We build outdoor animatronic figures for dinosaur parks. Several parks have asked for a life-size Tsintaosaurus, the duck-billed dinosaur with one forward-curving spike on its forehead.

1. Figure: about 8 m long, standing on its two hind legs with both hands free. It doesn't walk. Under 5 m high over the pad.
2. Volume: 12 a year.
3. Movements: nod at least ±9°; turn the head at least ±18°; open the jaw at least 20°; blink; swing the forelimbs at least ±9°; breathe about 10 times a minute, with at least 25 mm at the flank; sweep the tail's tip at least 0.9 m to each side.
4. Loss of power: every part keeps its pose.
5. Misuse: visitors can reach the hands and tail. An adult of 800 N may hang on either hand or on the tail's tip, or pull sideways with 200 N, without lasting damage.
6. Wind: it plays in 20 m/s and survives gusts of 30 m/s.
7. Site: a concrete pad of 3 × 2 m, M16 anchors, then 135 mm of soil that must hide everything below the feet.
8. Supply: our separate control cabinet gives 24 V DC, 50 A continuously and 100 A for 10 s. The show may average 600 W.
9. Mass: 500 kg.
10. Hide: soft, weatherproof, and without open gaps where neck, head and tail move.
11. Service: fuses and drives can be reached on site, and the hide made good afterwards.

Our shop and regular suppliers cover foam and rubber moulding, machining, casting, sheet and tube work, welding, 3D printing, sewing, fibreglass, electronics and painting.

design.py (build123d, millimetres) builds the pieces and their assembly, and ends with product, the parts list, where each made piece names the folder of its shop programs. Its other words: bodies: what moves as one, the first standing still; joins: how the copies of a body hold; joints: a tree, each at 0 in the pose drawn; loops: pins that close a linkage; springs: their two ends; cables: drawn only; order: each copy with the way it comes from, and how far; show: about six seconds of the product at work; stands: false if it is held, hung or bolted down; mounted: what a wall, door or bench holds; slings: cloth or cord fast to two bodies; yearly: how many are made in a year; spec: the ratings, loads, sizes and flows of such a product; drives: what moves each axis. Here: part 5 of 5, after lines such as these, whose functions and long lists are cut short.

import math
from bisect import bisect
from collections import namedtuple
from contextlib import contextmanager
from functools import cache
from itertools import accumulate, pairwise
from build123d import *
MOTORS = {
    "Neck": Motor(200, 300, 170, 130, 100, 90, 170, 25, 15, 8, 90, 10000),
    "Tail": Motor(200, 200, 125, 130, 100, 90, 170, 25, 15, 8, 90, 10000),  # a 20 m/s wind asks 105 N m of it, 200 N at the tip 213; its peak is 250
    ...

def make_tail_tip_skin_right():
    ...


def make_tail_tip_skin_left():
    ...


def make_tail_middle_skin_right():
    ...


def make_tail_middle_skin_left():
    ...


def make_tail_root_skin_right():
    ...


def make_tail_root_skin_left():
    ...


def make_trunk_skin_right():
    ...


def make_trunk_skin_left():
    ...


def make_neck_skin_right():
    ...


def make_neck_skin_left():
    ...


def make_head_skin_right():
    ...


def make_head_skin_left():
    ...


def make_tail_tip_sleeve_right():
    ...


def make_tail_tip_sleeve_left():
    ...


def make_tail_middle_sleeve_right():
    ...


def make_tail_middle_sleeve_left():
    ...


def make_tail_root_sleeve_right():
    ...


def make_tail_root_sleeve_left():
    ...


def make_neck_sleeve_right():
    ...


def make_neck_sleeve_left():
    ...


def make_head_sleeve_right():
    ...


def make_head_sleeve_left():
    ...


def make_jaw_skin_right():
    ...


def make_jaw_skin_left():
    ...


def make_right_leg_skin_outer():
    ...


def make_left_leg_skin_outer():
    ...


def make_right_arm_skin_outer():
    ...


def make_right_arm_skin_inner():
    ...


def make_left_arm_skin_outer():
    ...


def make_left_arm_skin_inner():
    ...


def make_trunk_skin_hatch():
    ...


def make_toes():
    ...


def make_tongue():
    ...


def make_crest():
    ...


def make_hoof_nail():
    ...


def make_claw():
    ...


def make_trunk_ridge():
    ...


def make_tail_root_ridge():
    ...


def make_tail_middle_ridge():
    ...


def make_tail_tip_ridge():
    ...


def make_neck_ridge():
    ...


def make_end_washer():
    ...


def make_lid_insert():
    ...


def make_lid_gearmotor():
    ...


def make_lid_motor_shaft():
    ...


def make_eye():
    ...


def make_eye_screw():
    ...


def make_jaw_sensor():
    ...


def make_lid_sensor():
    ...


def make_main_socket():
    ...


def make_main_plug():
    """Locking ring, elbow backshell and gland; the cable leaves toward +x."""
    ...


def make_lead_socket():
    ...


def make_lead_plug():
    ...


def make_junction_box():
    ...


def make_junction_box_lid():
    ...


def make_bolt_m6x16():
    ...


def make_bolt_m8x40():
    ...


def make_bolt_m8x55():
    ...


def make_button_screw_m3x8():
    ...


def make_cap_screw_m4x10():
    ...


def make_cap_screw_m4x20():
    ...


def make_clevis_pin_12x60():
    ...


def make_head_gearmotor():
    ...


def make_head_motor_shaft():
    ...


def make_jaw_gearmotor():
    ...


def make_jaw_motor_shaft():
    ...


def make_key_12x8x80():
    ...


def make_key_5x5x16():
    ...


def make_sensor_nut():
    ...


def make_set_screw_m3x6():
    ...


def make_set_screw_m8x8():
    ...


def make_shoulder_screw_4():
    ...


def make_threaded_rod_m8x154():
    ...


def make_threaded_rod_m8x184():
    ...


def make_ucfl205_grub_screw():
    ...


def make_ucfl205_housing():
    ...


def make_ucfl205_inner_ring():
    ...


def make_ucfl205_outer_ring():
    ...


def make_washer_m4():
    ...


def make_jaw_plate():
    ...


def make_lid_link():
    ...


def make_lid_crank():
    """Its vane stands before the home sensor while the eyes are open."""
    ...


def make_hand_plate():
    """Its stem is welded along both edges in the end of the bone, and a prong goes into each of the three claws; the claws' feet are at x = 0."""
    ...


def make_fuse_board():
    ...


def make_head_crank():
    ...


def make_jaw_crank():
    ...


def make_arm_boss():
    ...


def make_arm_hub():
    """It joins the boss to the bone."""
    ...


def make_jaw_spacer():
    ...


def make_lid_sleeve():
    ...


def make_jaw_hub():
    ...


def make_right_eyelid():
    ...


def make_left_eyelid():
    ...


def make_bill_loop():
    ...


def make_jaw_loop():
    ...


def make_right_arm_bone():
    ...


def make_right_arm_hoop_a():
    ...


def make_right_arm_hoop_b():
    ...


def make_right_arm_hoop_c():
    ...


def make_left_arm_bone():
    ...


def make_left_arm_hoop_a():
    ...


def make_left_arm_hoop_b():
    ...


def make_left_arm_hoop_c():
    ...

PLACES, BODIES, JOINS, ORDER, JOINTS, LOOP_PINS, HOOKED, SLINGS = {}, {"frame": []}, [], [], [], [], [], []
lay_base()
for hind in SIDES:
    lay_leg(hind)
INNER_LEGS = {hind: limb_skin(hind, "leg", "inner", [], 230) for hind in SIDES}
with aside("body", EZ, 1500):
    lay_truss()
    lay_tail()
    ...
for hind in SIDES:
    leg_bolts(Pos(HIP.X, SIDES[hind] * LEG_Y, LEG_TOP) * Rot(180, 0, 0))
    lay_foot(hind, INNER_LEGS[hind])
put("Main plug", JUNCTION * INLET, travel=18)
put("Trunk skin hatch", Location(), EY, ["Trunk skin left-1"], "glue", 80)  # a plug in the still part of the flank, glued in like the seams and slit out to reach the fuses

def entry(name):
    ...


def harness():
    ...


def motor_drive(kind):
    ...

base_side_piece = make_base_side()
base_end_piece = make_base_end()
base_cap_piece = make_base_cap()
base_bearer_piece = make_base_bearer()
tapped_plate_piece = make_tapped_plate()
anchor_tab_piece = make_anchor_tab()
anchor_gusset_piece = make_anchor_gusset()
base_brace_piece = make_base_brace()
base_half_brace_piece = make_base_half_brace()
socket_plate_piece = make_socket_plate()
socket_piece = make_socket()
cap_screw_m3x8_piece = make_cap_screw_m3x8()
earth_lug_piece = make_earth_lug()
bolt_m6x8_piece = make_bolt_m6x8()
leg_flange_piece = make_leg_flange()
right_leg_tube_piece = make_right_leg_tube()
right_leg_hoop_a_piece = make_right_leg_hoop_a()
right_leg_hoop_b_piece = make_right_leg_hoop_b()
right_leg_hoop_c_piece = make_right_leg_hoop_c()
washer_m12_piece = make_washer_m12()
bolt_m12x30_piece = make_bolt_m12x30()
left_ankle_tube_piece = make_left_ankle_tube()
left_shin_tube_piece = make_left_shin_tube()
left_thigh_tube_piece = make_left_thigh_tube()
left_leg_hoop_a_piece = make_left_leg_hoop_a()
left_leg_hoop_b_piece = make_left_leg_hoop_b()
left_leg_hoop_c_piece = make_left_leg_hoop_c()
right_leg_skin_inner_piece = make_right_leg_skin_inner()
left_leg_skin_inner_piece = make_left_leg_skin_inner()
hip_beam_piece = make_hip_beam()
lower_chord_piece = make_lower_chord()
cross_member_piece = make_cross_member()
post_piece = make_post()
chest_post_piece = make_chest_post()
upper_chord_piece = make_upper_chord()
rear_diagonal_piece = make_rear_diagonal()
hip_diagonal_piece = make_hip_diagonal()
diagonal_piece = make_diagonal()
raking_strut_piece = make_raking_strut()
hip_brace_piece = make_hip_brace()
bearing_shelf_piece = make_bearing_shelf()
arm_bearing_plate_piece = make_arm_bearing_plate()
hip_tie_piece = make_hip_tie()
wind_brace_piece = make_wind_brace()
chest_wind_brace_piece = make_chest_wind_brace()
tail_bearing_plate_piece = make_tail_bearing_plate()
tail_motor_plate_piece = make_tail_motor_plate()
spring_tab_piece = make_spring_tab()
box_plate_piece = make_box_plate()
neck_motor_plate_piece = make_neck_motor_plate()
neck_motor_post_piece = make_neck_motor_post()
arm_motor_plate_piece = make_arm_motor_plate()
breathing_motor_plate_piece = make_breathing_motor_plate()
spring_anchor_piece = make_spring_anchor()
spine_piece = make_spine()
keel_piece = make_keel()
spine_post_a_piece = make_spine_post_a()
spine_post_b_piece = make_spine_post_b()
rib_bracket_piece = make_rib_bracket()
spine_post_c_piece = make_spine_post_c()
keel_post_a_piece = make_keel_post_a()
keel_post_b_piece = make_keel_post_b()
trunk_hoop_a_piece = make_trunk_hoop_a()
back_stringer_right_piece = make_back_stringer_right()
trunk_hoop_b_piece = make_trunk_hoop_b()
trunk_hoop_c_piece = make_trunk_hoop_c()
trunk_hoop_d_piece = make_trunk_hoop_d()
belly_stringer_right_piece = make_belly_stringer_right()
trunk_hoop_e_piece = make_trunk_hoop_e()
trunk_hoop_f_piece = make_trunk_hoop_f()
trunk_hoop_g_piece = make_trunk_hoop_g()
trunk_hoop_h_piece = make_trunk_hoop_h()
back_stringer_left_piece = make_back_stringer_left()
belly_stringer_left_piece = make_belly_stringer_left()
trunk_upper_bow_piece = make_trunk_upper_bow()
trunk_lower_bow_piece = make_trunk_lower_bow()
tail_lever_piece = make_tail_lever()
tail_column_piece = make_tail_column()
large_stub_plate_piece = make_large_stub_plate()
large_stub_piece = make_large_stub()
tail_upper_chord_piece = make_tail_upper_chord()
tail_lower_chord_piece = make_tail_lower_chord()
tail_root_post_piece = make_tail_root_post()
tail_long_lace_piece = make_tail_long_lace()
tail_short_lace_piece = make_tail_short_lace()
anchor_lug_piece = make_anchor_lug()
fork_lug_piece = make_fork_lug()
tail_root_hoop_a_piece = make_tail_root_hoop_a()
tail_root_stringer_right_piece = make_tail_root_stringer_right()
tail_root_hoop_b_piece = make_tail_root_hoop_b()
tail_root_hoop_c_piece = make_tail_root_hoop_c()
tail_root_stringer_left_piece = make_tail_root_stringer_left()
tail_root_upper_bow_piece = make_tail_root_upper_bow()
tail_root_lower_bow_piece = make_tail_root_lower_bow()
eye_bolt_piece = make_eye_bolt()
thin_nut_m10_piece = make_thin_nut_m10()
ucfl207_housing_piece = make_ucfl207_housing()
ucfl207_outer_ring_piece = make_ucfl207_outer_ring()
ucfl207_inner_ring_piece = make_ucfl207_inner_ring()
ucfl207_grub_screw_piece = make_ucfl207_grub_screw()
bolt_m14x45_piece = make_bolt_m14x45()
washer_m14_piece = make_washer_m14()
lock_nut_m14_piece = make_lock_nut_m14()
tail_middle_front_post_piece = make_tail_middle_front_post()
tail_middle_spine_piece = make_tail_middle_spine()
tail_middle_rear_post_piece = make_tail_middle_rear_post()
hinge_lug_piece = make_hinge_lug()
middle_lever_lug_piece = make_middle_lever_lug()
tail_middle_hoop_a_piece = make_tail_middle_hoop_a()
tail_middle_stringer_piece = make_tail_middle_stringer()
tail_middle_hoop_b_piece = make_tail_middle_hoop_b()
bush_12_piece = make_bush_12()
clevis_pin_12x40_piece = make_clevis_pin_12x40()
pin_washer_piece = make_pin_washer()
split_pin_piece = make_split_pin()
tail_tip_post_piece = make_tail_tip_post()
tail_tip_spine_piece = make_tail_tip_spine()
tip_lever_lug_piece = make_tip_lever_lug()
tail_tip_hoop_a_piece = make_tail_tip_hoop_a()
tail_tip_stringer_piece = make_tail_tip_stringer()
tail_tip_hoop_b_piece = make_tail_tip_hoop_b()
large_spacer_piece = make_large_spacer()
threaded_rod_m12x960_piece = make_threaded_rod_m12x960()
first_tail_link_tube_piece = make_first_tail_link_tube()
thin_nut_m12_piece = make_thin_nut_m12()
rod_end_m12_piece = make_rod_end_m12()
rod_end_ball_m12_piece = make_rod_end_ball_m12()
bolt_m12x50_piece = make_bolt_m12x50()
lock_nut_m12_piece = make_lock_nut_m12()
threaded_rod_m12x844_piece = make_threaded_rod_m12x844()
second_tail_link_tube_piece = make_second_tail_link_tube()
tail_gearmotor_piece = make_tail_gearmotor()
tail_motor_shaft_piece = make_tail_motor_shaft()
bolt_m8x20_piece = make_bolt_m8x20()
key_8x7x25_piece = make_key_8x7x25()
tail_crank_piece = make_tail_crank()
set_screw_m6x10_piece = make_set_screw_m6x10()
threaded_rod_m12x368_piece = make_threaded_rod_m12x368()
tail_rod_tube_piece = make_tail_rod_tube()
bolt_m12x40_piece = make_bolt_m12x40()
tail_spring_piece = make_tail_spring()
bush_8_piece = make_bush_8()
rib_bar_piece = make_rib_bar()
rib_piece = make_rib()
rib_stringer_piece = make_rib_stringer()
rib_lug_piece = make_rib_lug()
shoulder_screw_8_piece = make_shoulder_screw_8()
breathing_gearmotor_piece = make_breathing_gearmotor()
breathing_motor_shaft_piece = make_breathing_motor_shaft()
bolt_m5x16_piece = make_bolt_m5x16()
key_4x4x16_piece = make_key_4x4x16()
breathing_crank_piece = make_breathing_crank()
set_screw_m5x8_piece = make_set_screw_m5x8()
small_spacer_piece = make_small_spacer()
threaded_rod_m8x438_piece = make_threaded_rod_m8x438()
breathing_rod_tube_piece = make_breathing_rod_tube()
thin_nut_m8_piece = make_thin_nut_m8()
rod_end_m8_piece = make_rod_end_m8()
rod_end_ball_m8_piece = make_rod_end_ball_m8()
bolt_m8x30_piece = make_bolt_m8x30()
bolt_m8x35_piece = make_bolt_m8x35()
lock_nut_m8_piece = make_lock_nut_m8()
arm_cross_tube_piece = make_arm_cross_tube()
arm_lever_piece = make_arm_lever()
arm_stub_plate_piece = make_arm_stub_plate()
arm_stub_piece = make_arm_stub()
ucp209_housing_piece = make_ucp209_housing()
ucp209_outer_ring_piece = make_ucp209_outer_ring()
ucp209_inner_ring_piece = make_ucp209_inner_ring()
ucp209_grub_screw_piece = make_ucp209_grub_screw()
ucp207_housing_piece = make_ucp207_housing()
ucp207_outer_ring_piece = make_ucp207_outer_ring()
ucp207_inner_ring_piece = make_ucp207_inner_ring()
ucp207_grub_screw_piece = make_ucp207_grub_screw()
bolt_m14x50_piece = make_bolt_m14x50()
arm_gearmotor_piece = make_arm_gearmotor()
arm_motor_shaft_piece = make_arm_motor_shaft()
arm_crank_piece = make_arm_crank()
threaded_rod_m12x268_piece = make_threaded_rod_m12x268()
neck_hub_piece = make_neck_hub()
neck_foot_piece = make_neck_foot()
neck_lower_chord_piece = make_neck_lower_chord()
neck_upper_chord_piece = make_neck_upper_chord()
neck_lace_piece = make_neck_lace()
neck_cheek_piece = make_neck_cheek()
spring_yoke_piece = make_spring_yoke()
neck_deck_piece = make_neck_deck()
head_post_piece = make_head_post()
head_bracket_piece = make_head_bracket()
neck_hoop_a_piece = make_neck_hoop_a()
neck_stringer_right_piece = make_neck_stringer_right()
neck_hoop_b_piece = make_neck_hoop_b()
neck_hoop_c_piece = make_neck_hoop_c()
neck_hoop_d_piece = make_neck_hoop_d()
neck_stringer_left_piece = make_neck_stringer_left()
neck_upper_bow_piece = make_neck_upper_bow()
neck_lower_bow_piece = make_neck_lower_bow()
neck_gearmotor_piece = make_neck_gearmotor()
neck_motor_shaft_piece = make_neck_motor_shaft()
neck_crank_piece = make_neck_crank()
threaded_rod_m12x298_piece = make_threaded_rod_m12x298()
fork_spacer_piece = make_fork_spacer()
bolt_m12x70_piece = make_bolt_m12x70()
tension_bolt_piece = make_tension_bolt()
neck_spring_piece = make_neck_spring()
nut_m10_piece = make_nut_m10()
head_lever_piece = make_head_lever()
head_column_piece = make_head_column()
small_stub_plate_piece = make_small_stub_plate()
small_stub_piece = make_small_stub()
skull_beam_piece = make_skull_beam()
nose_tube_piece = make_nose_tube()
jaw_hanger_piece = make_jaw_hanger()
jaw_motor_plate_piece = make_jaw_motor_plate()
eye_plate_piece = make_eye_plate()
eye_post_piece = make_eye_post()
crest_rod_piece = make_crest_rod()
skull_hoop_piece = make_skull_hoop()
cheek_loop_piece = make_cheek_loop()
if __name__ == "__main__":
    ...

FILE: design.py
    bill_loop_piece = make_bill_loop()
    jaw_sensor_piece = make_jaw_sensor()
    sensor_nut_piece = make_sensor_nut()
    jaw_hub_piece = make_jaw_hub()
    jaw_plate_piece = make_jaw_plate()
    jaw_loop_piece = make_jaw_loop()
    clevis_pin_12x60_piece = make_clevis_pin_12x60()
    jaw_gearmotor_piece = make_jaw_gearmotor()
    jaw_motor_shaft_piece = make_jaw_motor_shaft()
    jaw_crank_piece = make_jaw_crank()
    jaw_spacer_piece = make_jaw_spacer()
    threaded_rod_m8x154_piece = make_threaded_rod_m8x154()
    bolt_m8x55_piece = make_bolt_m8x55()
    lid_gearmotor_piece = make_lid_gearmotor()
    lid_motor_shaft_piece = make_lid_motor_shaft()
    button_screw_m3x8_piece = make_button_screw_m3x8()
    lid_sensor_piece = make_lid_sensor()
    lid_crank_piece = make_lid_crank()
    set_screw_m3x6_piece = make_set_screw_m3x6()
    washer_m4_piece = make_washer_m4()
    lid_sleeve_piece = make_lid_sleeve()
    right_eyelid_piece = make_right_eyelid()
    lid_insert_piece = make_lid_insert()
    eye_piece = make_eye()
    eye_screw_piece = make_eye_screw()
    lid_link_piece = make_lid_link()
    shoulder_screw_4_piece = make_shoulder_screw_4()
    left_eyelid_piece = make_left_eyelid()
    ucfl205_housing_piece = make_ucfl205_housing()
    ucfl205_outer_ring_piece = make_ucfl205_outer_ring()
    ucfl205_inner_ring_piece = make_ucfl205_inner_ring()
    ucfl205_grub_screw_piece = make_ucfl205_grub_screw()
    head_gearmotor_piece = make_head_gearmotor()
    head_motor_shaft_piece = make_head_motor_shaft()
    bolt_m6x16_piece = make_bolt_m6x16()
    key_5x5x16_piece = make_key_5x5x16()
    head_crank_piece = make_head_crank()
    threaded_rod_m8x184_piece = make_threaded_rod_m8x184()
    bolt_m8x40_piece = make_bolt_m8x40()
    junction_box_piece = make_junction_box()
    fuse_board_piece = make_fuse_board()
    main_socket_piece = make_main_socket()
    lead_socket_piece = make_lead_socket()
    junction_box_lid_piece = make_junction_box_lid()
    cap_screw_m4x20_piece = make_cap_screw_m4x20()
    cap_screw_m4x10_piece = make_cap_screw_m4x10()
    lead_plug_piece = make_lead_plug()
    neck_skin_right_piece = make_neck_skin_right()
    neck_skin_left_piece = make_neck_skin_left()
    trunk_skin_right_piece = make_trunk_skin_right()
    trunk_skin_left_piece = make_trunk_skin_left()
    tail_root_skin_right_piece = make_tail_root_skin_right()
    tail_root_skin_left_piece = make_tail_root_skin_left()
    tail_middle_skin_right_piece = make_tail_middle_skin_right()
    tail_middle_skin_left_piece = make_tail_middle_skin_left()
    tail_tip_skin_right_piece = make_tail_tip_skin_right()
    tail_tip_skin_left_piece = make_tail_tip_skin_left()
    head_skin_right_piece = make_head_skin_right()
    head_skin_left_piece = make_head_skin_left()
    crest_piece = make_crest()
    jaw_skin_right_piece = make_jaw_skin_right()
    tongue_piece = make_tongue()
    jaw_skin_left_piece = make_jaw_skin_left()
    tail_tip_sleeve_right_piece = make_tail_tip_sleeve_right()
    tail_tip_sleeve_left_piece = make_tail_tip_sleeve_left()
    tail_middle_sleeve_right_piece = make_tail_middle_sleeve_right()
    tail_middle_sleeve_left_piece = make_tail_middle_sleeve_left()
    tail_root_sleeve_right_piece = make_tail_root_sleeve_right()
    tail_root_sleeve_left_piece = make_tail_root_sleeve_left()
    neck_sleeve_right_piece = make_neck_sleeve_right()
    neck_sleeve_left_piece = make_neck_sleeve_left()
    head_sleeve_right_piece = make_head_sleeve_right()
    head_sleeve_left_piece = make_head_sleeve_left()
    trunk_ridge_piece = make_trunk_ridge()
    tail_root_ridge_piece = make_tail_root_ridge()
    tail_middle_ridge_piece = make_tail_middle_ridge()
    tail_tip_ridge_piece = make_tail_tip_ridge()
    neck_ridge_piece = make_neck_ridge()
    key_12x8x80_piece = make_key_12x8x80()
    arm_boss_piece = make_arm_boss()
    arm_hub_piece = make_arm_hub()
    right_arm_bone_piece = make_right_arm_bone()
    right_arm_hoop_a_piece = make_right_arm_hoop_a()
    right_arm_hoop_b_piece = make_right_arm_hoop_b()
    right_arm_hoop_c_piece = make_right_arm_hoop_c()
    hand_plate_piece = make_hand_plate()
    right_arm_skin_inner_piece = make_right_arm_skin_inner()
    end_washer_piece = make_end_washer()
    set_screw_m8x8_piece = make_set_screw_m8x8()
    right_arm_skin_outer_piece = make_right_arm_skin_outer()
    claw_piece = make_claw()
    left_arm_bone_piece = make_left_arm_bone()
    left_arm_hoop_a_piece = make_left_arm_hoop_a()
    left_arm_hoop_b_piece = make_left_arm_hoop_b()
    left_arm_hoop_c_piece = make_left_arm_hoop_c()
    left_arm_skin_inner_piece = make_left_arm_skin_inner()
    left_arm_skin_outer_piece = make_left_arm_skin_outer()
    right_leg_skin_outer_piece = make_right_leg_skin_outer()
    toes_piece = make_toes()
    hoof_nail_piece = make_hoof_nail()
    left_leg_skin_outer_piece = make_left_leg_skin_outer()
    main_plug_piece = make_main_plug()
    trunk_skin_hatch_piece = make_trunk_skin_hatch()
    assembly = Compound(children=[
        *[place * base_side_piece for place in PLACES["Base side"]],  # Base side
        *[place * base_end_piece for place in PLACES["Base end"]],  # Base end
        *[place * base_cap_piece for place in PLACES["Base cap"]],  # Base cap
        *[place * base_bearer_piece for place in PLACES["Base bearer"]],  # Base bearer
        *[place * tapped_plate_piece for place in PLACES["Tapped plate"]],  # Tapped plate
        *[place * anchor_tab_piece for place in PLACES["Anchor tab"]],  # Anchor tab
        *[place * anchor_gusset_piece for place in PLACES["Anchor gusset"]],  # Anchor gusset
        *[place * base_brace_piece for place in PLACES["Base brace"]],  # Base brace
        *[place * base_half_brace_piece for place in PLACES["Base half brace"]],  # Base half brace
        *[place * socket_plate_piece for place in PLACES["Socket plate"]],  # Socket plate
        *[place * socket_piece for place in PLACES["Socket"]],  # Socket
        *[place * cap_screw_m3x8_piece for place in PLACES["Cap screw M3x8"]],  # Cap screw M3x8
        *[place * earth_lug_piece for place in PLACES["Earth lug"]],  # Earth lug
        *[place * bolt_m6x8_piece for place in PLACES["Bolt M6x8"]],  # Bolt M6x8
        *[place * leg_flange_piece for place in PLACES["Leg flange"]],  # Leg flange
        *[place * right_leg_tube_piece for place in PLACES["Right leg tube"]],  # Right leg tube
        *[place * right_leg_hoop_a_piece for place in PLACES["Right leg hoop A"]],  # Right leg hoop A
        *[place * right_leg_hoop_b_piece for place in PLACES["Right leg hoop B"]],  # Right leg hoop B
        *[place * right_leg_hoop_c_piece for place in PLACES["Right leg hoop C"]],  # Right leg hoop C
        *[place * washer_m12_piece for place in PLACES["Washer M12"]],  # Washer M12
        *[place * bolt_m12x30_piece for place in PLACES["Bolt M12x30"]],  # Bolt M12x30
        *[place * left_ankle_tube_piece for place in PLACES["Left ankle tube"]],  # Left ankle tube
        *[place * left_shin_tube_piece for place in PLACES["Left shin tube"]],  # Left shin tube
        *[place * left_thigh_tube_piece for place in PLACES["Left thigh tube"]],  # Left thigh tube
        *[place * left_leg_hoop_a_piece for place in PLACES["Left leg hoop A"]],  # Left leg hoop A
        *[place * left_leg_hoop_b_piece for place in PLACES["Left leg hoop B"]],  # Left leg hoop B
        *[place * left_leg_hoop_c_piece for place in PLACES["Left leg hoop C"]],  # Left leg hoop C
        *[place * right_leg_skin_inner_piece for place in PLACES["Right leg skin inner"]],  # Right leg skin inner
        *[place * left_leg_skin_inner_piece for place in PLACES["Left leg skin inner"]],  # Left leg skin inner
        *[place * hip_beam_piece for place in PLACES["Hip beam"]],  # Hip beam
        *[place * lower_chord_piece for place in PLACES["Lower chord"]],  # Lower chord
        *[place * cross_member_piece for place in PLACES["Cross member"]],  # Cross member
        *[place * post_piece for place in PLACES["Post"]],  # Post
        *[place * chest_post_piece for place in PLACES["Chest post"]],  # Chest post
        *[place * upper_chord_piece for place in PLACES["Upper chord"]],  # Upper chord
        *[place * rear_diagonal_piece for place in PLACES["Rear diagonal"]],  # Rear diagonal
        *[place * hip_diagonal_piece for place in PLACES["Hip diagonal"]],  # Hip diagonal
        *[place * diagonal_piece for place in PLACES["Diagonal"]],  # Diagonal
        *[place * raking_strut_piece for place in PLACES["Raking strut"]],  # Raking strut
        *[place * hip_brace_piece for place in PLACES["Hip brace"]],  # Hip brace
        *[place * bearing_shelf_piece for place in PLACES["Bearing shelf"]],  # Bearing shelf
        *[place * arm_bearing_plate_piece for place in PLACES["Arm bearing plate"]],  # Arm bearing plate
        *[place * hip_tie_piece for place in PLACES["Hip tie"]],  # Hip tie
        *[place * wind_brace_piece for place in PLACES["Wind brace"]],  # Wind brace
        *[place * chest_wind_brace_piece for place in PLACES["Chest wind brace"]],  # Chest wind brace
        *[place * tail_bearing_plate_piece for place in PLACES["Tail bearing plate"]],  # Tail bearing plate
        *[place * tail_motor_plate_piece for place in PLACES["Tail motor plate"]],  # Tail motor plate
        *[place * spring_tab_piece for place in PLACES["Spring tab"]],  # Spring tab
        *[place * box_plate_piece for place in PLACES["Box plate"]],  # Box plate
        *[place * neck_motor_plate_piece for place in PLACES["Neck motor plate"]],  # Neck motor plate
        *[place * neck_motor_post_piece for place in PLACES["Neck motor post"]],  # Neck motor post
        *[place * arm_motor_plate_piece for place in PLACES["Arm motor plate"]],  # Arm motor plate
        *[place * breathing_motor_plate_piece for place in PLACES["Breathing motor plate"]],  # Breathing motor plate
        *[place * spring_anchor_piece for place in PLACES["Spring anchor"]],  # Spring anchor
        *[place * spine_piece for place in PLACES["Spine"]],  # Spine
        *[place * keel_piece for place in PLACES["Keel"]],  # Keel
        *[place * spine_post_a_piece for place in PLACES["Spine post A"]],  # Spine post A
        *[place * spine_post_b_piece for place in PLACES["Spine post B"]],  # Spine post B
        *[place * rib_bracket_piece for place in PLACES["Rib bracket"]],  # Rib bracket
        *[place * spine_post_c_piece for place in PLACES["Spine post C"]],  # Spine post C
        *[place * keel_post_a_piece for place in PLACES["Keel post A"]],  # Keel post A
        *[place * keel_post_b_piece for place in PLACES["Keel post B"]],  # Keel post B
        *[place * trunk_hoop_a_piece for place in PLACES["Trunk hoop A"]],  # Trunk hoop A
        *[place * back_stringer_right_piece for place in PLACES["Back stringer right"]],  # Back stringer right
        *[place * trunk_hoop_b_piece for place in PLACES["Trunk hoop B"]],  # Trunk hoop B
        *[place * trunk_hoop_c_piece for place in PLACES["Trunk hoop C"]],  # Trunk hoop C
        *[place * trunk_hoop_d_piece for place in PLACES["Trunk hoop D"]],  # Trunk hoop D
        *[place * belly_stringer_right_piece for place in PLACES["Belly stringer right"]],  # Belly stringer right
        *[place * trunk_hoop_e_piece for place in PLACES["Trunk hoop E"]],  # Trunk hoop E
        *[place * trunk_hoop_f_piece for place in PLACES["Trunk hoop F"]],  # Trunk hoop F
        *[place * trunk_hoop_g_piece for place in PLACES["Trunk hoop G"]],  # Trunk hoop G
        *[place * trunk_hoop_h_piece for place in PLACES["Trunk hoop H"]],  # Trunk hoop H
        *[place * back_stringer_left_piece for place in PLACES["Back stringer left"]],  # Back stringer left
        *[place * belly_stringer_left_piece for place in PLACES["Belly stringer left"]],  # Belly stringer left
        *[place * trunk_upper_bow_piece for place in PLACES["Trunk upper bow"]],  # Trunk upper bow
        *[place * trunk_lower_bow_piece for place in PLACES["Trunk lower bow"]],  # Trunk lower bow
        *[place * tail_lever_piece for place in PLACES["Tail lever"]],  # Tail lever
        *[place * tail_column_piece for place in PLACES["Tail column"]],  # Tail column
        *[place * large_stub_plate_piece for place in PLACES["Large stub plate"]],  # Large stub plate
        *[place * large_stub_piece for place in PLACES["Large stub"]],  # Large stub
        *[place * tail_upper_chord_piece for place in PLACES["Tail upper chord"]],  # Tail upper chord
        *[place * tail_lower_chord_piece for place in PLACES["Tail lower chord"]],  # Tail lower chord
        *[place * tail_root_post_piece for place in PLACES["Tail root post"]],  # Tail root post
        *[place * tail_long_lace_piece for place in PLACES["Tail long lace"]],  # Tail long lace
        *[place * tail_short_lace_piece for place in PLACES["Tail short lace"]],  # Tail short lace
        *[place * anchor_lug_piece for place in PLACES["Anchor lug"]],  # Anchor lug
        *[place * fork_lug_piece for place in PLACES["Fork lug"]],  # Fork lug
        *[place * tail_root_hoop_a_piece for place in PLACES["Tail root hoop A"]],  # Tail root hoop A
        *[place * tail_root_stringer_right_piece for place in PLACES["Tail root stringer right"]],  # Tail root stringer right
        *[place * tail_root_hoop_b_piece for place in PLACES["Tail root hoop B"]],  # Tail root hoop B
        *[place * tail_root_hoop_c_piece for place in PLACES["Tail root hoop C"]],  # Tail root hoop C
        *[place * tail_root_stringer_left_piece for place in PLACES["Tail root stringer left"]],  # Tail root stringer left
        *[place * tail_root_upper_bow_piece for place in PLACES["Tail root upper bow"]],  # Tail root upper bow
        *[place * tail_root_lower_bow_piece for place in PLACES["Tail root lower bow"]],  # Tail root lower bow
        *[place * eye_bolt_piece for place in PLACES["Eye bolt"]],  # Eye bolt
        *[place * thin_nut_m10_piece for place in PLACES["Thin nut M10"]],  # Thin nut M10
        *[place * ucfl207_housing_piece for place in PLACES["UCFL207 housing"]],  # UCFL207 housing
        *[place * ucfl207_outer_ring_piece for place in PLACES["UCFL207 outer ring"]],  # UCFL207 outer ring
        *[place * ucfl207_inner_ring_piece for place in PLACES["UCFL207 inner ring"]],  # UCFL207 inner ring
        *[place * ucfl207_grub_screw_piece for place in PLACES["UCFL207 grub screw"]],  # UCFL207 grub screw
        *[place * bolt_m14x45_piece for place in PLACES["Bolt M14x45"]],  # Bolt M14x45
        *[place * washer_m14_piece for place in PLACES["Washer M14"]],  # Washer M14
        *[place * lock_nut_m14_piece for place in PLACES["Lock nut M14"]],  # Lock nut M14
        *[place * tail_middle_front_post_piece for place in PLACES["Tail middle front post"]],  # Tail middle front post
        *[place * tail_middle_spine_piece for place in PLACES["Tail middle spine"]],  # Tail middle spine
        *[place * tail_middle_rear_post_piece for place in PLACES["Tail middle rear post"]],  # Tail middle rear post
        *[place * hinge_lug_piece for place in PLACES["Hinge lug"]],  # Hinge lug
        *[place * middle_lever_lug_piece for place in PLACES["Middle lever lug"]],  # Middle lever lug
        *[place * tail_middle_hoop_a_piece for place in PLACES["Tail middle hoop A"]],  # Tail middle hoop A
        *[place * tail_middle_stringer_piece for place in PLACES["Tail middle stringer"]],  # Tail middle stringer
        *[place * tail_middle_hoop_b_piece for place in PLACES["Tail middle hoop B"]],  # Tail middle hoop B
        *[place * bush_12_piece for place in PLACES["Bush 12"]],  # Bush 12
        *[place * clevis_pin_12x40_piece for place in PLACES["Clevis pin 12x40"]],  # Clevis pin 12x40
        *[place * pin_washer_piece for place in PLACES["Pin washer"]],  # Pin washer
        *[place * split_pin_piece for place in PLACES["Split pin"]],  # Split pin
        *[place * tail_tip_post_piece for place in PLACES["Tail tip post"]],  # Tail tip post
        *[place * tail_tip_spine_piece for place in PLACES["Tail tip spine"]],  # Tail tip spine
        *[place * tip_lever_lug_piece for place in PLACES["Tip lever lug"]],  # Tip lever lug
        *[place * tail_tip_hoop_a_piece for place in PLACES["Tail tip hoop A"]],  # Tail tip hoop A
        *[place * tail_tip_stringer_piece for place in PLACES["Tail tip stringer"]],  # Tail tip stringer
        *[place * tail_tip_hoop_b_piece for place in PLACES["Tail tip hoop B"]],  # Tail tip hoop B
        *[place * large_spacer_piece for place in PLACES["Large spacer"]],  # Large spacer
        *[place * threaded_rod_m12x960_piece for place in PLACES["Threaded rod M12x960"]],  # Threaded rod M12x960
        *[place * first_tail_link_tube_piece for place in PLACES["First tail link tube"]],  # First tail link tube
        *[place * thin_nut_m12_piece for place in PLACES["Thin nut M12"]],  # Thin nut M12
        *[place * rod_end_m12_piece for place in PLACES["Rod end M12"]],  # Rod end M12
        *[place * rod_end_ball_m12_piece for place in PLACES["Rod end ball M12"]],  # Rod end ball M12
        *[place * bolt_m12x50_piece for place in PLACES["Bolt M12x50"]],  # Bolt M12x50
        *[place * lock_nut_m12_piece for place in PLACES["Lock nut M12"]],  # Lock nut M12
        *[place * threaded_rod_m12x844_piece for place in PLACES["Threaded rod M12x844"]],  # Threaded rod M12x844
        *[place * second_tail_link_tube_piece for place in PLACES["Second tail link tube"]],  # Second tail link tube
        *[place * tail_gearmotor_piece for place in PLACES["Tail gearmotor"]],  # Tail gearmotor
        *[place * tail_motor_shaft_piece for place in PLACES["Tail motor shaft"]],  # Tail motor shaft
        *[place * bolt_m8x20_piece for place in PLACES["Bolt M8x20"]],  # Bolt M8x20
        *[place * key_8x7x25_piece for place in PLACES["Key 8x7x25"]],  # Key 8x7x25
        *[place * tail_crank_piece for place in PLACES["Tail crank"]],  # Tail crank
        *[place * set_screw_m6x10_piece for place in PLACES["Set screw M6x10"]],  # Set screw M6x10
        *[place * threaded_rod_m12x368_piece for place in PLACES["Threaded rod M12x368"]],  # Threaded rod M12x368
        *[place * tail_rod_tube_piece for place in PLACES["Tail rod tube"]],  # Tail rod tube
        *[place * bolt_m12x40_piece for place in PLACES["Bolt M12x40"]],  # Bolt M12x40
        *[place * tail_spring_piece for place in PLACES["Tail spring"]],  # Tail spring
        *[place * bush_8_piece for place in PLACES["Bush 8"]],  # Bush 8
        *[place * rib_bar_piece for place in PLACES["Rib bar"]],  # Rib bar
        *[place * rib_piece for place in PLACES["Rib"]],  # Rib
        *[place * rib_stringer_piece for place in PLACES["Rib stringer"]],  # Rib stringer
        *[place * rib_lug_piece for place in PLACES["Rib lug"]],  # Rib lug
        *[place * shoulder_screw_8_piece for place in PLACES["Shoulder screw 8"]],  # Shoulder screw 8
        *[place * breathing_gearmotor_piece for place in PLACES["Breathing gearmotor"]],  # Breathing gearmotor
        *[place * breathing_motor_shaft_piece for place in PLACES["Breathing motor shaft"]],  # Breathing motor shaft
        *[place * bolt_m5x16_piece for place in PLACES["Bolt M5x16"]],  # Bolt M5x16
        *[place * key_4x4x16_piece for place in PLACES["Key 4x4x16"]],  # Key 4x4x16
        *[place * breathing_crank_piece for place in PLACES["Breathing crank"]],  # Breathing crank
        *[place * set_screw_m5x8_piece for place in PLACES["Set screw M5x8"]],  # Set screw M5x8
        *[place * small_spacer_piece for place in PLACES["Small spacer"]],  # Small spacer
        *[place * threaded_rod_m8x438_piece for place in PLACES["Threaded rod M8x438"]],  # Threaded rod M8x438
        *[place * breathing_rod_tube_piece for place in PLACES["Breathing rod tube"]],  # Breathing rod tube
        *[place * thin_nut_m8_piece for place in PLACES["Thin nut M8"]],  # Thin nut M8
        *[place * rod_end_m8_piece for place in PLACES["Rod end M8"]],  # Rod end M8
        *[place * rod_end_ball_m8_piece for place in PLACES["Rod end ball M8"]],  # Rod end ball M8
        *[place * bolt_m8x30_piece for place in PLACES["Bolt M8x30"]],  # Bolt M8x30
        *[place * bolt_m8x35_piece for place in PLACES["Bolt M8x35"]],  # Bolt M8x35
        *[place * lock_nut_m8_piece for place in PLACES["Lock nut M8"]],  # Lock nut M8
        *[place * arm_cross_tube_piece for place in PLACES["Arm cross tube"]],  # Arm cross tube
        *[place * arm_lever_piece for place in PLACES["Arm lever"]],  # Arm lever
        *[place * arm_stub_plate_piece for place in PLACES["Arm stub plate"]],  # Arm stub plate
        *[place * arm_stub_piece for place in PLACES["Arm stub"]],  # Arm stub
        *[place * ucp209_housing_piece for place in PLACES["UCP209 housing"]],  # UCP209 housing
        *[place * ucp209_outer_ring_piece for place in PLACES["UCP209 outer ring"]],  # UCP209 outer ring
        *[place * ucp209_inner_ring_piece for place in PLACES["UCP209 inner ring"]],  # UCP209 inner ring
        *[place * ucp209_grub_screw_piece for place in PLACES["UCP209 grub screw"]],  # UCP209 grub screw
        *[place * ucp207_housing_piece for place in PLACES["UCP207 housing"]],  # UCP207 housing
        *[place * ucp207_outer_ring_piece for place in PLACES["UCP207 outer ring"]],  # UCP207 outer ring
        *[place * ucp207_inner_ring_piece for place in PLACES["UCP207 inner ring"]],  # UCP207 inner ring
        *[place * ucp207_grub_screw_piece for place in PLACES["UCP207 grub screw"]],  # UCP207 grub screw
        *[place * bolt_m14x50_piece for place in PLACES["Bolt M14x50"]],  # Bolt M14x50
        *[place * arm_gearmotor_piece for place in PLACES["Arm gearmotor"]],  # Arm gearmotor
        *[place * arm_motor_shaft_piece for place in PLACES["Arm motor shaft"]],  # Arm motor shaft
        *[place * arm_crank_piece for place in PLACES["Arm crank"]],  # Arm crank
        *[place * threaded_rod_m12x268_piece for place in PLACES["Threaded rod M12x268"]],  # Threaded rod M12x268
        *[place * neck_hub_piece for place in PLACES["Neck hub"]],  # Neck hub

        *[place * neck_foot_piece for place in PLACES["Neck foot"]],  # Neck foot
        *[place * neck_lower_chord_piece for place in PLACES["Neck lower chord"]],  # Neck lower chord
        *[place * neck_upper_chord_piece for place in PLACES["Neck upper chord"]],  # Neck upper chord
        *[place * neck_lace_piece for place in PLACES["Neck lace"]],  # Neck lace
        *[place * neck_cheek_piece for place in PLACES["Neck cheek"]],  # Neck cheek
        *[place * spring_yoke_piece for place in PLACES["Spring yoke"]],  # Spring yoke
        *[place * neck_deck_piece for place in PLACES["Neck deck"]],  # Neck deck
        *[place * head_post_piece for place in PLACES["Head post"]],  # Head post
        *[place * head_bracket_piece for place in PLACES["Head bracket"]],  # Head bracket
        *[place * neck_hoop_a_piece for place in PLACES["Neck hoop A"]],  # Neck hoop A
        *[place * neck_stringer_right_piece for place in PLACES["Neck stringer right"]],  # Neck stringer right
        *[place * neck_hoop_b_piece for place in PLACES["Neck hoop B"]],  # Neck hoop B
        *[place * neck_hoop_c_piece for place in PLACES["Neck hoop C"]],  # Neck hoop C
        *[place * neck_hoop_d_piece for place in PLACES["Neck hoop D"]],  # Neck hoop D
        *[place * neck_stringer_left_piece for place in PLACES["Neck stringer left"]],  # Neck stringer left
        *[place * neck_upper_bow_piece for place in PLACES["Neck upper bow"]],  # Neck upper bow
        *[place * neck_lower_bow_piece for place in PLACES["Neck lower bow"]],  # Neck lower bow
        *[place * neck_gearmotor_piece for place in PLACES["Neck gearmotor"]],  # Neck gearmotor
        *[place * neck_motor_shaft_piece for place in PLACES["Neck motor shaft"]],  # Neck motor shaft
        *[place * neck_crank_piece for place in PLACES["Neck crank"]],  # Neck crank
        *[place * threaded_rod_m12x298_piece for place in PLACES["Threaded rod M12x298"]],  # Threaded rod M12x298
        *[place * fork_spacer_piece for place in PLACES["Fork spacer"]],  # Fork spacer
        *[place * bolt_m12x70_piece for place in PLACES["Bolt M12x70"]],  # Bolt M12x70
        *[place * tension_bolt_piece for place in PLACES["Tension bolt"]],  # Tension bolt
        *[place * neck_spring_piece for place in PLACES["Neck spring"]],  # Neck spring
        *[place * nut_m10_piece for place in PLACES["Nut M10"]],  # Nut M10
        *[place * head_lever_piece for place in PLACES["Head lever"]],  # Head lever
        *[place * head_column_piece for place in PLACES["Head column"]],  # Head column
        *[place * small_stub_plate_piece for place in PLACES["Small stub plate"]],  # Small stub plate
        *[place * small_stub_piece for place in PLACES["Small stub"]],  # Small stub
        *[place * skull_beam_piece for place in PLACES["Skull beam"]],  # Skull beam
        *[place * nose_tube_piece for place in PLACES["Nose tube"]],  # Nose tube
        *[place * jaw_hanger_piece for place in PLACES["Jaw hanger"]],  # Jaw hanger
        *[place * jaw_motor_plate_piece for place in PLACES["Jaw motor plate"]],  # Jaw motor plate
        *[place * eye_plate_piece for place in PLACES["Eye plate"]],  # Eye plate
        *[place * eye_post_piece for place in PLACES["Eye post"]],  # Eye post
        *[place * crest_rod_piece for place in PLACES["Crest rod"]],  # Crest rod
        *[place * skull_hoop_piece for place in PLACES["Skull hoop"]],  # Skull hoop
        *[place * cheek_loop_piece for place in PLACES["Cheek loop"]],  # Cheek loop
        *[place * bill_loop_piece for place in PLACES["Bill loop"]],  # Bill loop
        *[place * jaw_sensor_piece for place in PLACES["Jaw sensor"]],  # Jaw sensor
        *[place * sensor_nut_piece for place in PLACES["Sensor nut"]],  # Sensor nut
        *[place * jaw_hub_piece for place in PLACES["Jaw hub"]],  # Jaw hub
        *[place * jaw_plate_piece for place in PLACES["Jaw plate"]],  # Jaw plate
        *[place * jaw_loop_piece for place in PLACES["Jaw loop"]],  # Jaw loop
        *[place * clevis_pin_12x60_piece for place in PLACES["Clevis pin 12x60"]],  # Clevis pin 12x60
        *[place * jaw_gearmotor_piece for place in PLACES["Jaw gearmotor"]],  # Jaw gearmotor
        *[place * jaw_motor_shaft_piece for place in PLACES["Jaw motor shaft"]],  # Jaw motor shaft
        *[place * jaw_crank_piece for place in PLACES["Jaw crank"]],  # Jaw crank
        *[place * jaw_spacer_piece for place in PLACES["Jaw spacer"]],  # Jaw spacer
        *[place * threaded_rod_m8x154_piece for place in PLACES["Threaded rod M8x154"]],  # Threaded rod M8x154
        *[place * bolt_m8x55_piece for place in PLACES["Bolt M8x55"]],  # Bolt M8x55
        *[place * lid_gearmotor_piece for place in PLACES["Lid gearmotor"]],  # Lid gearmotor
        *[place * lid_motor_shaft_piece for place in PLACES["Lid motor shaft"]],  # Lid motor shaft
        *[place * button_screw_m3x8_piece for place in PLACES["Button screw M3x8"]],  # Button screw M3x8
        *[place * lid_sensor_piece for place in PLACES["Lid sensor"]],  # Lid sensor
        *[place * lid_crank_piece for place in PLACES["Lid crank"]],  # Lid crank
        *[place * set_screw_m3x6_piece for place in PLACES["Set screw M3x6"]],  # Set screw M3x6
        *[place * washer_m4_piece for place in PLACES["Washer M4"]],  # Washer M4
        *[place * lid_sleeve_piece for place in PLACES["Lid sleeve"]],  # Lid sleeve
        *[place * right_eyelid_piece for place in PLACES["Right eyelid"]],  # Right eyelid
        *[place * lid_insert_piece for place in PLACES["Lid insert"]],  # Lid insert
        *[place * eye_piece for place in PLACES["Eye"]],  # Eye
        *[place * eye_screw_piece for place in PLACES["Eye screw"]],  # Eye screw
        *[place * lid_link_piece for place in PLACES["Lid link"]],  # Lid link
        *[place * shoulder_screw_4_piece for place in PLACES["Shoulder screw 4"]],  # Shoulder screw 4
        *[place * left_eyelid_piece for place in PLACES["Left eyelid"]],  # Left eyelid
        *[place * ucfl205_housing_piece for place in PLACES["UCFL205 housing"]],  # UCFL205 housing
        *[place * ucfl205_outer_ring_piece for place in PLACES["UCFL205 outer ring"]],  # UCFL205 outer ring
        *[place * ucfl205_inner_ring_piece for place in PLACES["UCFL205 inner ring"]],  # UCFL205 inner ring
        *[place * ucfl205_grub_screw_piece for place in PLACES["UCFL205 grub screw"]],  # UCFL205 grub screw
        *[place * head_gearmotor_piece for place in PLACES["Head gearmotor"]],  # Head gearmotor
        *[place * head_motor_shaft_piece for place in PLACES["Head motor shaft"]],  # Head motor shaft
        *[place * bolt_m6x16_piece for place in PLACES["Bolt M6x16"]],  # Bolt M6x16
        *[place * key_5x5x16_piece for place in PLACES["Key 5x5x16"]],  # Key 5x5x16
        *[place * head_crank_piece for place in PLACES["Head crank"]],  # Head crank
        *[place * threaded_rod_m8x184_piece for place in PLACES["Threaded rod M8x184"]],  # Threaded rod M8x184
        *[place * bolt_m8x40_piece for place in PLACES["Bolt M8x40"]],  # Bolt M8x40
        *[place * junction_box_piece for place in PLACES["Junction box"]],  # Junction box
        *[place * fuse_board_piece for place in PLACES["Fuse board"]],  # Fuse board
        *[place * main_socket_piece for place in PLACES["Main socket"]],  # Main socket
        *[place * lead_socket_piece for place in PLACES["Lead socket"]],  # Lead socket
        *[place * junction_box_lid_piece for place in PLACES["Junction box lid"]],  # Junction box lid
        *[place * cap_screw_m4x20_piece for place in PLACES["Cap screw M4x20"]],  # Cap screw M4x20
        *[place * cap_screw_m4x10_piece for place in PLACES["Cap screw M4x10"]],  # Cap screw M4x10
        *[place * lead_plug_piece for place in PLACES["Lead plug"]],  # Lead plug
        *[place * neck_skin_right_piece for place in PLACES["Neck skin right"]],  # Neck skin right
        *[place * neck_skin_left_piece for place in PLACES["Neck skin left"]],  # Neck skin left
        *[place * trunk_skin_right_piece for place in PLACES["Trunk skin right"]],  # Trunk skin right
        *[place * trunk_skin_left_piece for place in PLACES["Trunk skin left"]],  # Trunk skin left
        *[place * tail_root_skin_right_piece for place in PLACES["Tail root skin right"]],  # Tail root skin right
        *[place * tail_root_skin_left_piece for place in PLACES["Tail root skin left"]],  # Tail root skin left
        *[place * tail_middle_skin_right_piece for place in PLACES["Tail middle skin right"]],  # Tail middle skin right
        *[place * tail_middle_skin_left_piece for place in PLACES["Tail middle skin left"]],  # Tail middle skin left
        *[place * tail_tip_skin_right_piece for place in PLACES["Tail tip skin right"]],  # Tail tip skin right
        *[place * tail_tip_skin_left_piece for place in PLACES["Tail tip skin left"]],  # Tail tip skin left
        *[place * head_skin_right_piece for place in PLACES["Head skin right"]],  # Head skin right
        *[place * head_skin_left_piece for place in PLACES["Head skin left"]],  # Head skin left
        *[place * crest_piece for place in PLACES["Crest"]],  # Crest
        *[place * jaw_skin_right_piece for place in PLACES["Jaw skin right"]],  # Jaw skin right
        *[place * tongue_piece for place in PLACES["Tongue"]],  # Tongue
        *[place * jaw_skin_left_piece for place in PLACES["Jaw skin left"]],  # Jaw skin left
        *[place * tail_tip_sleeve_right_piece for place in PLACES["Tail tip sleeve right"]],  # Tail tip sleeve right
        *[place * tail_tip_sleeve_left_piece for place in PLACES["Tail tip sleeve left"]],  # Tail tip sleeve left
        *[place * tail_middle_sleeve_right_piece for place in PLACES["Tail middle sleeve right"]],  # Tail middle sleeve right
        *[place * tail_middle_sleeve_left_piece for place in PLACES["Tail middle sleeve left"]],  # Tail middle sleeve left
        *[place * tail_root_sleeve_right_piece for place in PLACES["Tail root sleeve right"]],  # Tail root sleeve right
        *[place * tail_root_sleeve_left_piece for place in PLACES["Tail root sleeve left"]],  # Tail root sleeve left
        *[place * neck_sleeve_right_piece for place in PLACES["Neck sleeve right"]],  # Neck sleeve right
        *[place * neck_sleeve_left_piece for place in PLACES["Neck sleeve left"]],  # Neck sleeve left
        *[place * head_sleeve_right_piece for place in PLACES["Head sleeve right"]],  # Head sleeve right
        *[place * head_sleeve_left_piece for place in PLACES["Head sleeve left"]],  # Head sleeve left
        *[place * trunk_ridge_piece for place in PLACES["Trunk ridge"]],  # Trunk ridge
        *[place * tail_root_ridge_piece for place in PLACES["Tail root ridge"]],  # Tail root ridge
        *[place * tail_middle_ridge_piece for place in PLACES["Tail middle ridge"]],  # Tail middle ridge
        *[place * tail_tip_ridge_piece for place in PLACES["Tail tip ridge"]],  # Tail tip ridge
        *[place * neck_ridge_piece for place in PLACES["Neck ridge"]],  # Neck ridge
        *[place * key_12x8x80_piece for place in PLACES["Key 12x8x80"]],  # Key 12x8x80
        *[place * arm_boss_piece for place in PLACES["Arm boss"]],  # Arm boss
        *[place * arm_hub_piece for place in PLACES["Arm hub"]],  # Arm hub
        *[place * right_arm_bone_piece for place in PLACES["Right arm bone"]],  # Right arm bone
        *[place * right_arm_hoop_a_piece for place in PLACES["Right arm hoop A"]],  # Right arm hoop A
        *[place * right_arm_hoop_b_piece for place in PLACES["Right arm hoop B"]],  # Right arm hoop B
        *[place * right_arm_hoop_c_piece for place in PLACES["Right arm hoop C"]],  # Right arm hoop C
        *[place * hand_plate_piece for place in PLACES["Hand plate"]],  # Hand plate
        *[place * right_arm_skin_inner_piece for place in PLACES["Right arm skin inner"]],  # Right arm skin inner
        *[place * end_washer_piece for place in PLACES["End washer"]],  # End washer
        *[place * set_screw_m8x8_piece for place in PLACES["Set screw M8x8"]],  # Set screw M8x8
        *[place * right_arm_skin_outer_piece for place in PLACES["Right arm skin outer"]],  # Right arm skin outer
        *[place * claw_piece for place in PLACES["Claw"]],  # Claw
        *[place * left_arm_bone_piece for place in PLACES["Left arm bone"]],  # Left arm bone
        *[place * left_arm_hoop_a_piece for place in PLACES["Left arm hoop A"]],  # Left arm hoop A
        *[place * left_arm_hoop_b_piece for place in PLACES["Left arm hoop B"]],  # Left arm hoop B
        *[place * left_arm_hoop_c_piece for place in PLACES["Left arm hoop C"]],  # Left arm hoop C
        *[place * left_arm_skin_inner_piece for place in PLACES["Left arm skin inner"]],  # Left arm skin inner
        *[place * left_arm_skin_outer_piece for place in PLACES["Left arm skin outer"]],  # Left arm skin outer
        *[place * right_leg_skin_outer_piece for place in PLACES["Right leg skin outer"]],  # Right leg skin outer
        *[place * toes_piece for place in PLACES["Toes"]],  # Toes
        *[place * hoof_nail_piece for place in PLACES["Hoof nail"]],  # Hoof nail
        *[place * left_leg_skin_outer_piece for place in PLACES["Left leg skin outer"]],  # Left leg skin outer
        *[place * main_plug_piece for place in PLACES["Main plug"]],  # Main plug
        *[place * trunk_skin_hatch_piece for place in PLACES["Trunk skin hatch"]],  # Trunk skin hatch
    ])

product = {
    "name": "Animatronic Tsintaosaurus, 8 m",
    "yearly": 12,
    "pieces": {name: entry(name) for name in PLACES},
    "bodies": BODIES,
    "joins": JOINS,
    "joints": JOINTS,
    "loops": LOOP_PINS,
    "springs": HOOKED,
    "slings": SLINGS,
    "drives": [*map(motor_drive, MOTORS), {"joint": "lid crank", "by": ["Lid gearmotor-1", "Lid motor shaft-1"], "rated": 0.5, "peak": 1, "speed": 180}],
    "cables": harness(),
    "order": ORDER,
    "show": [
        {"move": {"neck crank": 45, "head crank": 60, "jaw crank": 180, "lid crank": 0, "arm crank": 45, "breathing crank": 90, "tail crank": 65}, "seconds": 1.5, "steady": True},
        {"move": {"neck crank": 90, "head crank": 120, "jaw crank": 360, "lid crank": 270, "arm crank": 90, "breathing crank": 180, "tail crank": 130}, "seconds": 1.5, "steady": True},
        {"move": {"neck crank": 135, "head crank": 185, "jaw crank": 540, "lid crank": 360, "arm crank": 135, "breathing crank": 270, "tail crank": 195}, "seconds": 1.5, "steady": True},
        {"move": {"neck crank": 195, "head crank": 270, "jaw crank": 720, "lid crank": 720, "arm crank": 195, "breathing crank": 360, "tail crank": 280}, "seconds": 2, "steady": True},
    ],
    "stands": False,  # its weight holds it on a slope of 10 degrees, but a 20 m/s wind needs the six anchors
    "mounted": [f"Anchor tab-{k + 1}" for k in range(len(PLACES["Anchor tab"]))],
    "spec": {
        "size": [8000, None, None],
        "grams": 500000,
        "volts": 24,
        "watts": 600,  # in the show; all seven motors at their rating would draw 990
        "loads": [  # an adult who hangs on either hand or the tail; a pull to the side on a hand or the tail
            *({"on": copy, "newtons": 800, "way": [0, 0, -1]} for copy in ("Right arm bone-1", "Left arm bone-1", "Tail tip spine-1")),
            *({"on": copy, "newtons": 200, "way": [0, 1, 0]} for copy in ("Left arm bone-1", "Tail tip spine-1")),
        ],
    },
}
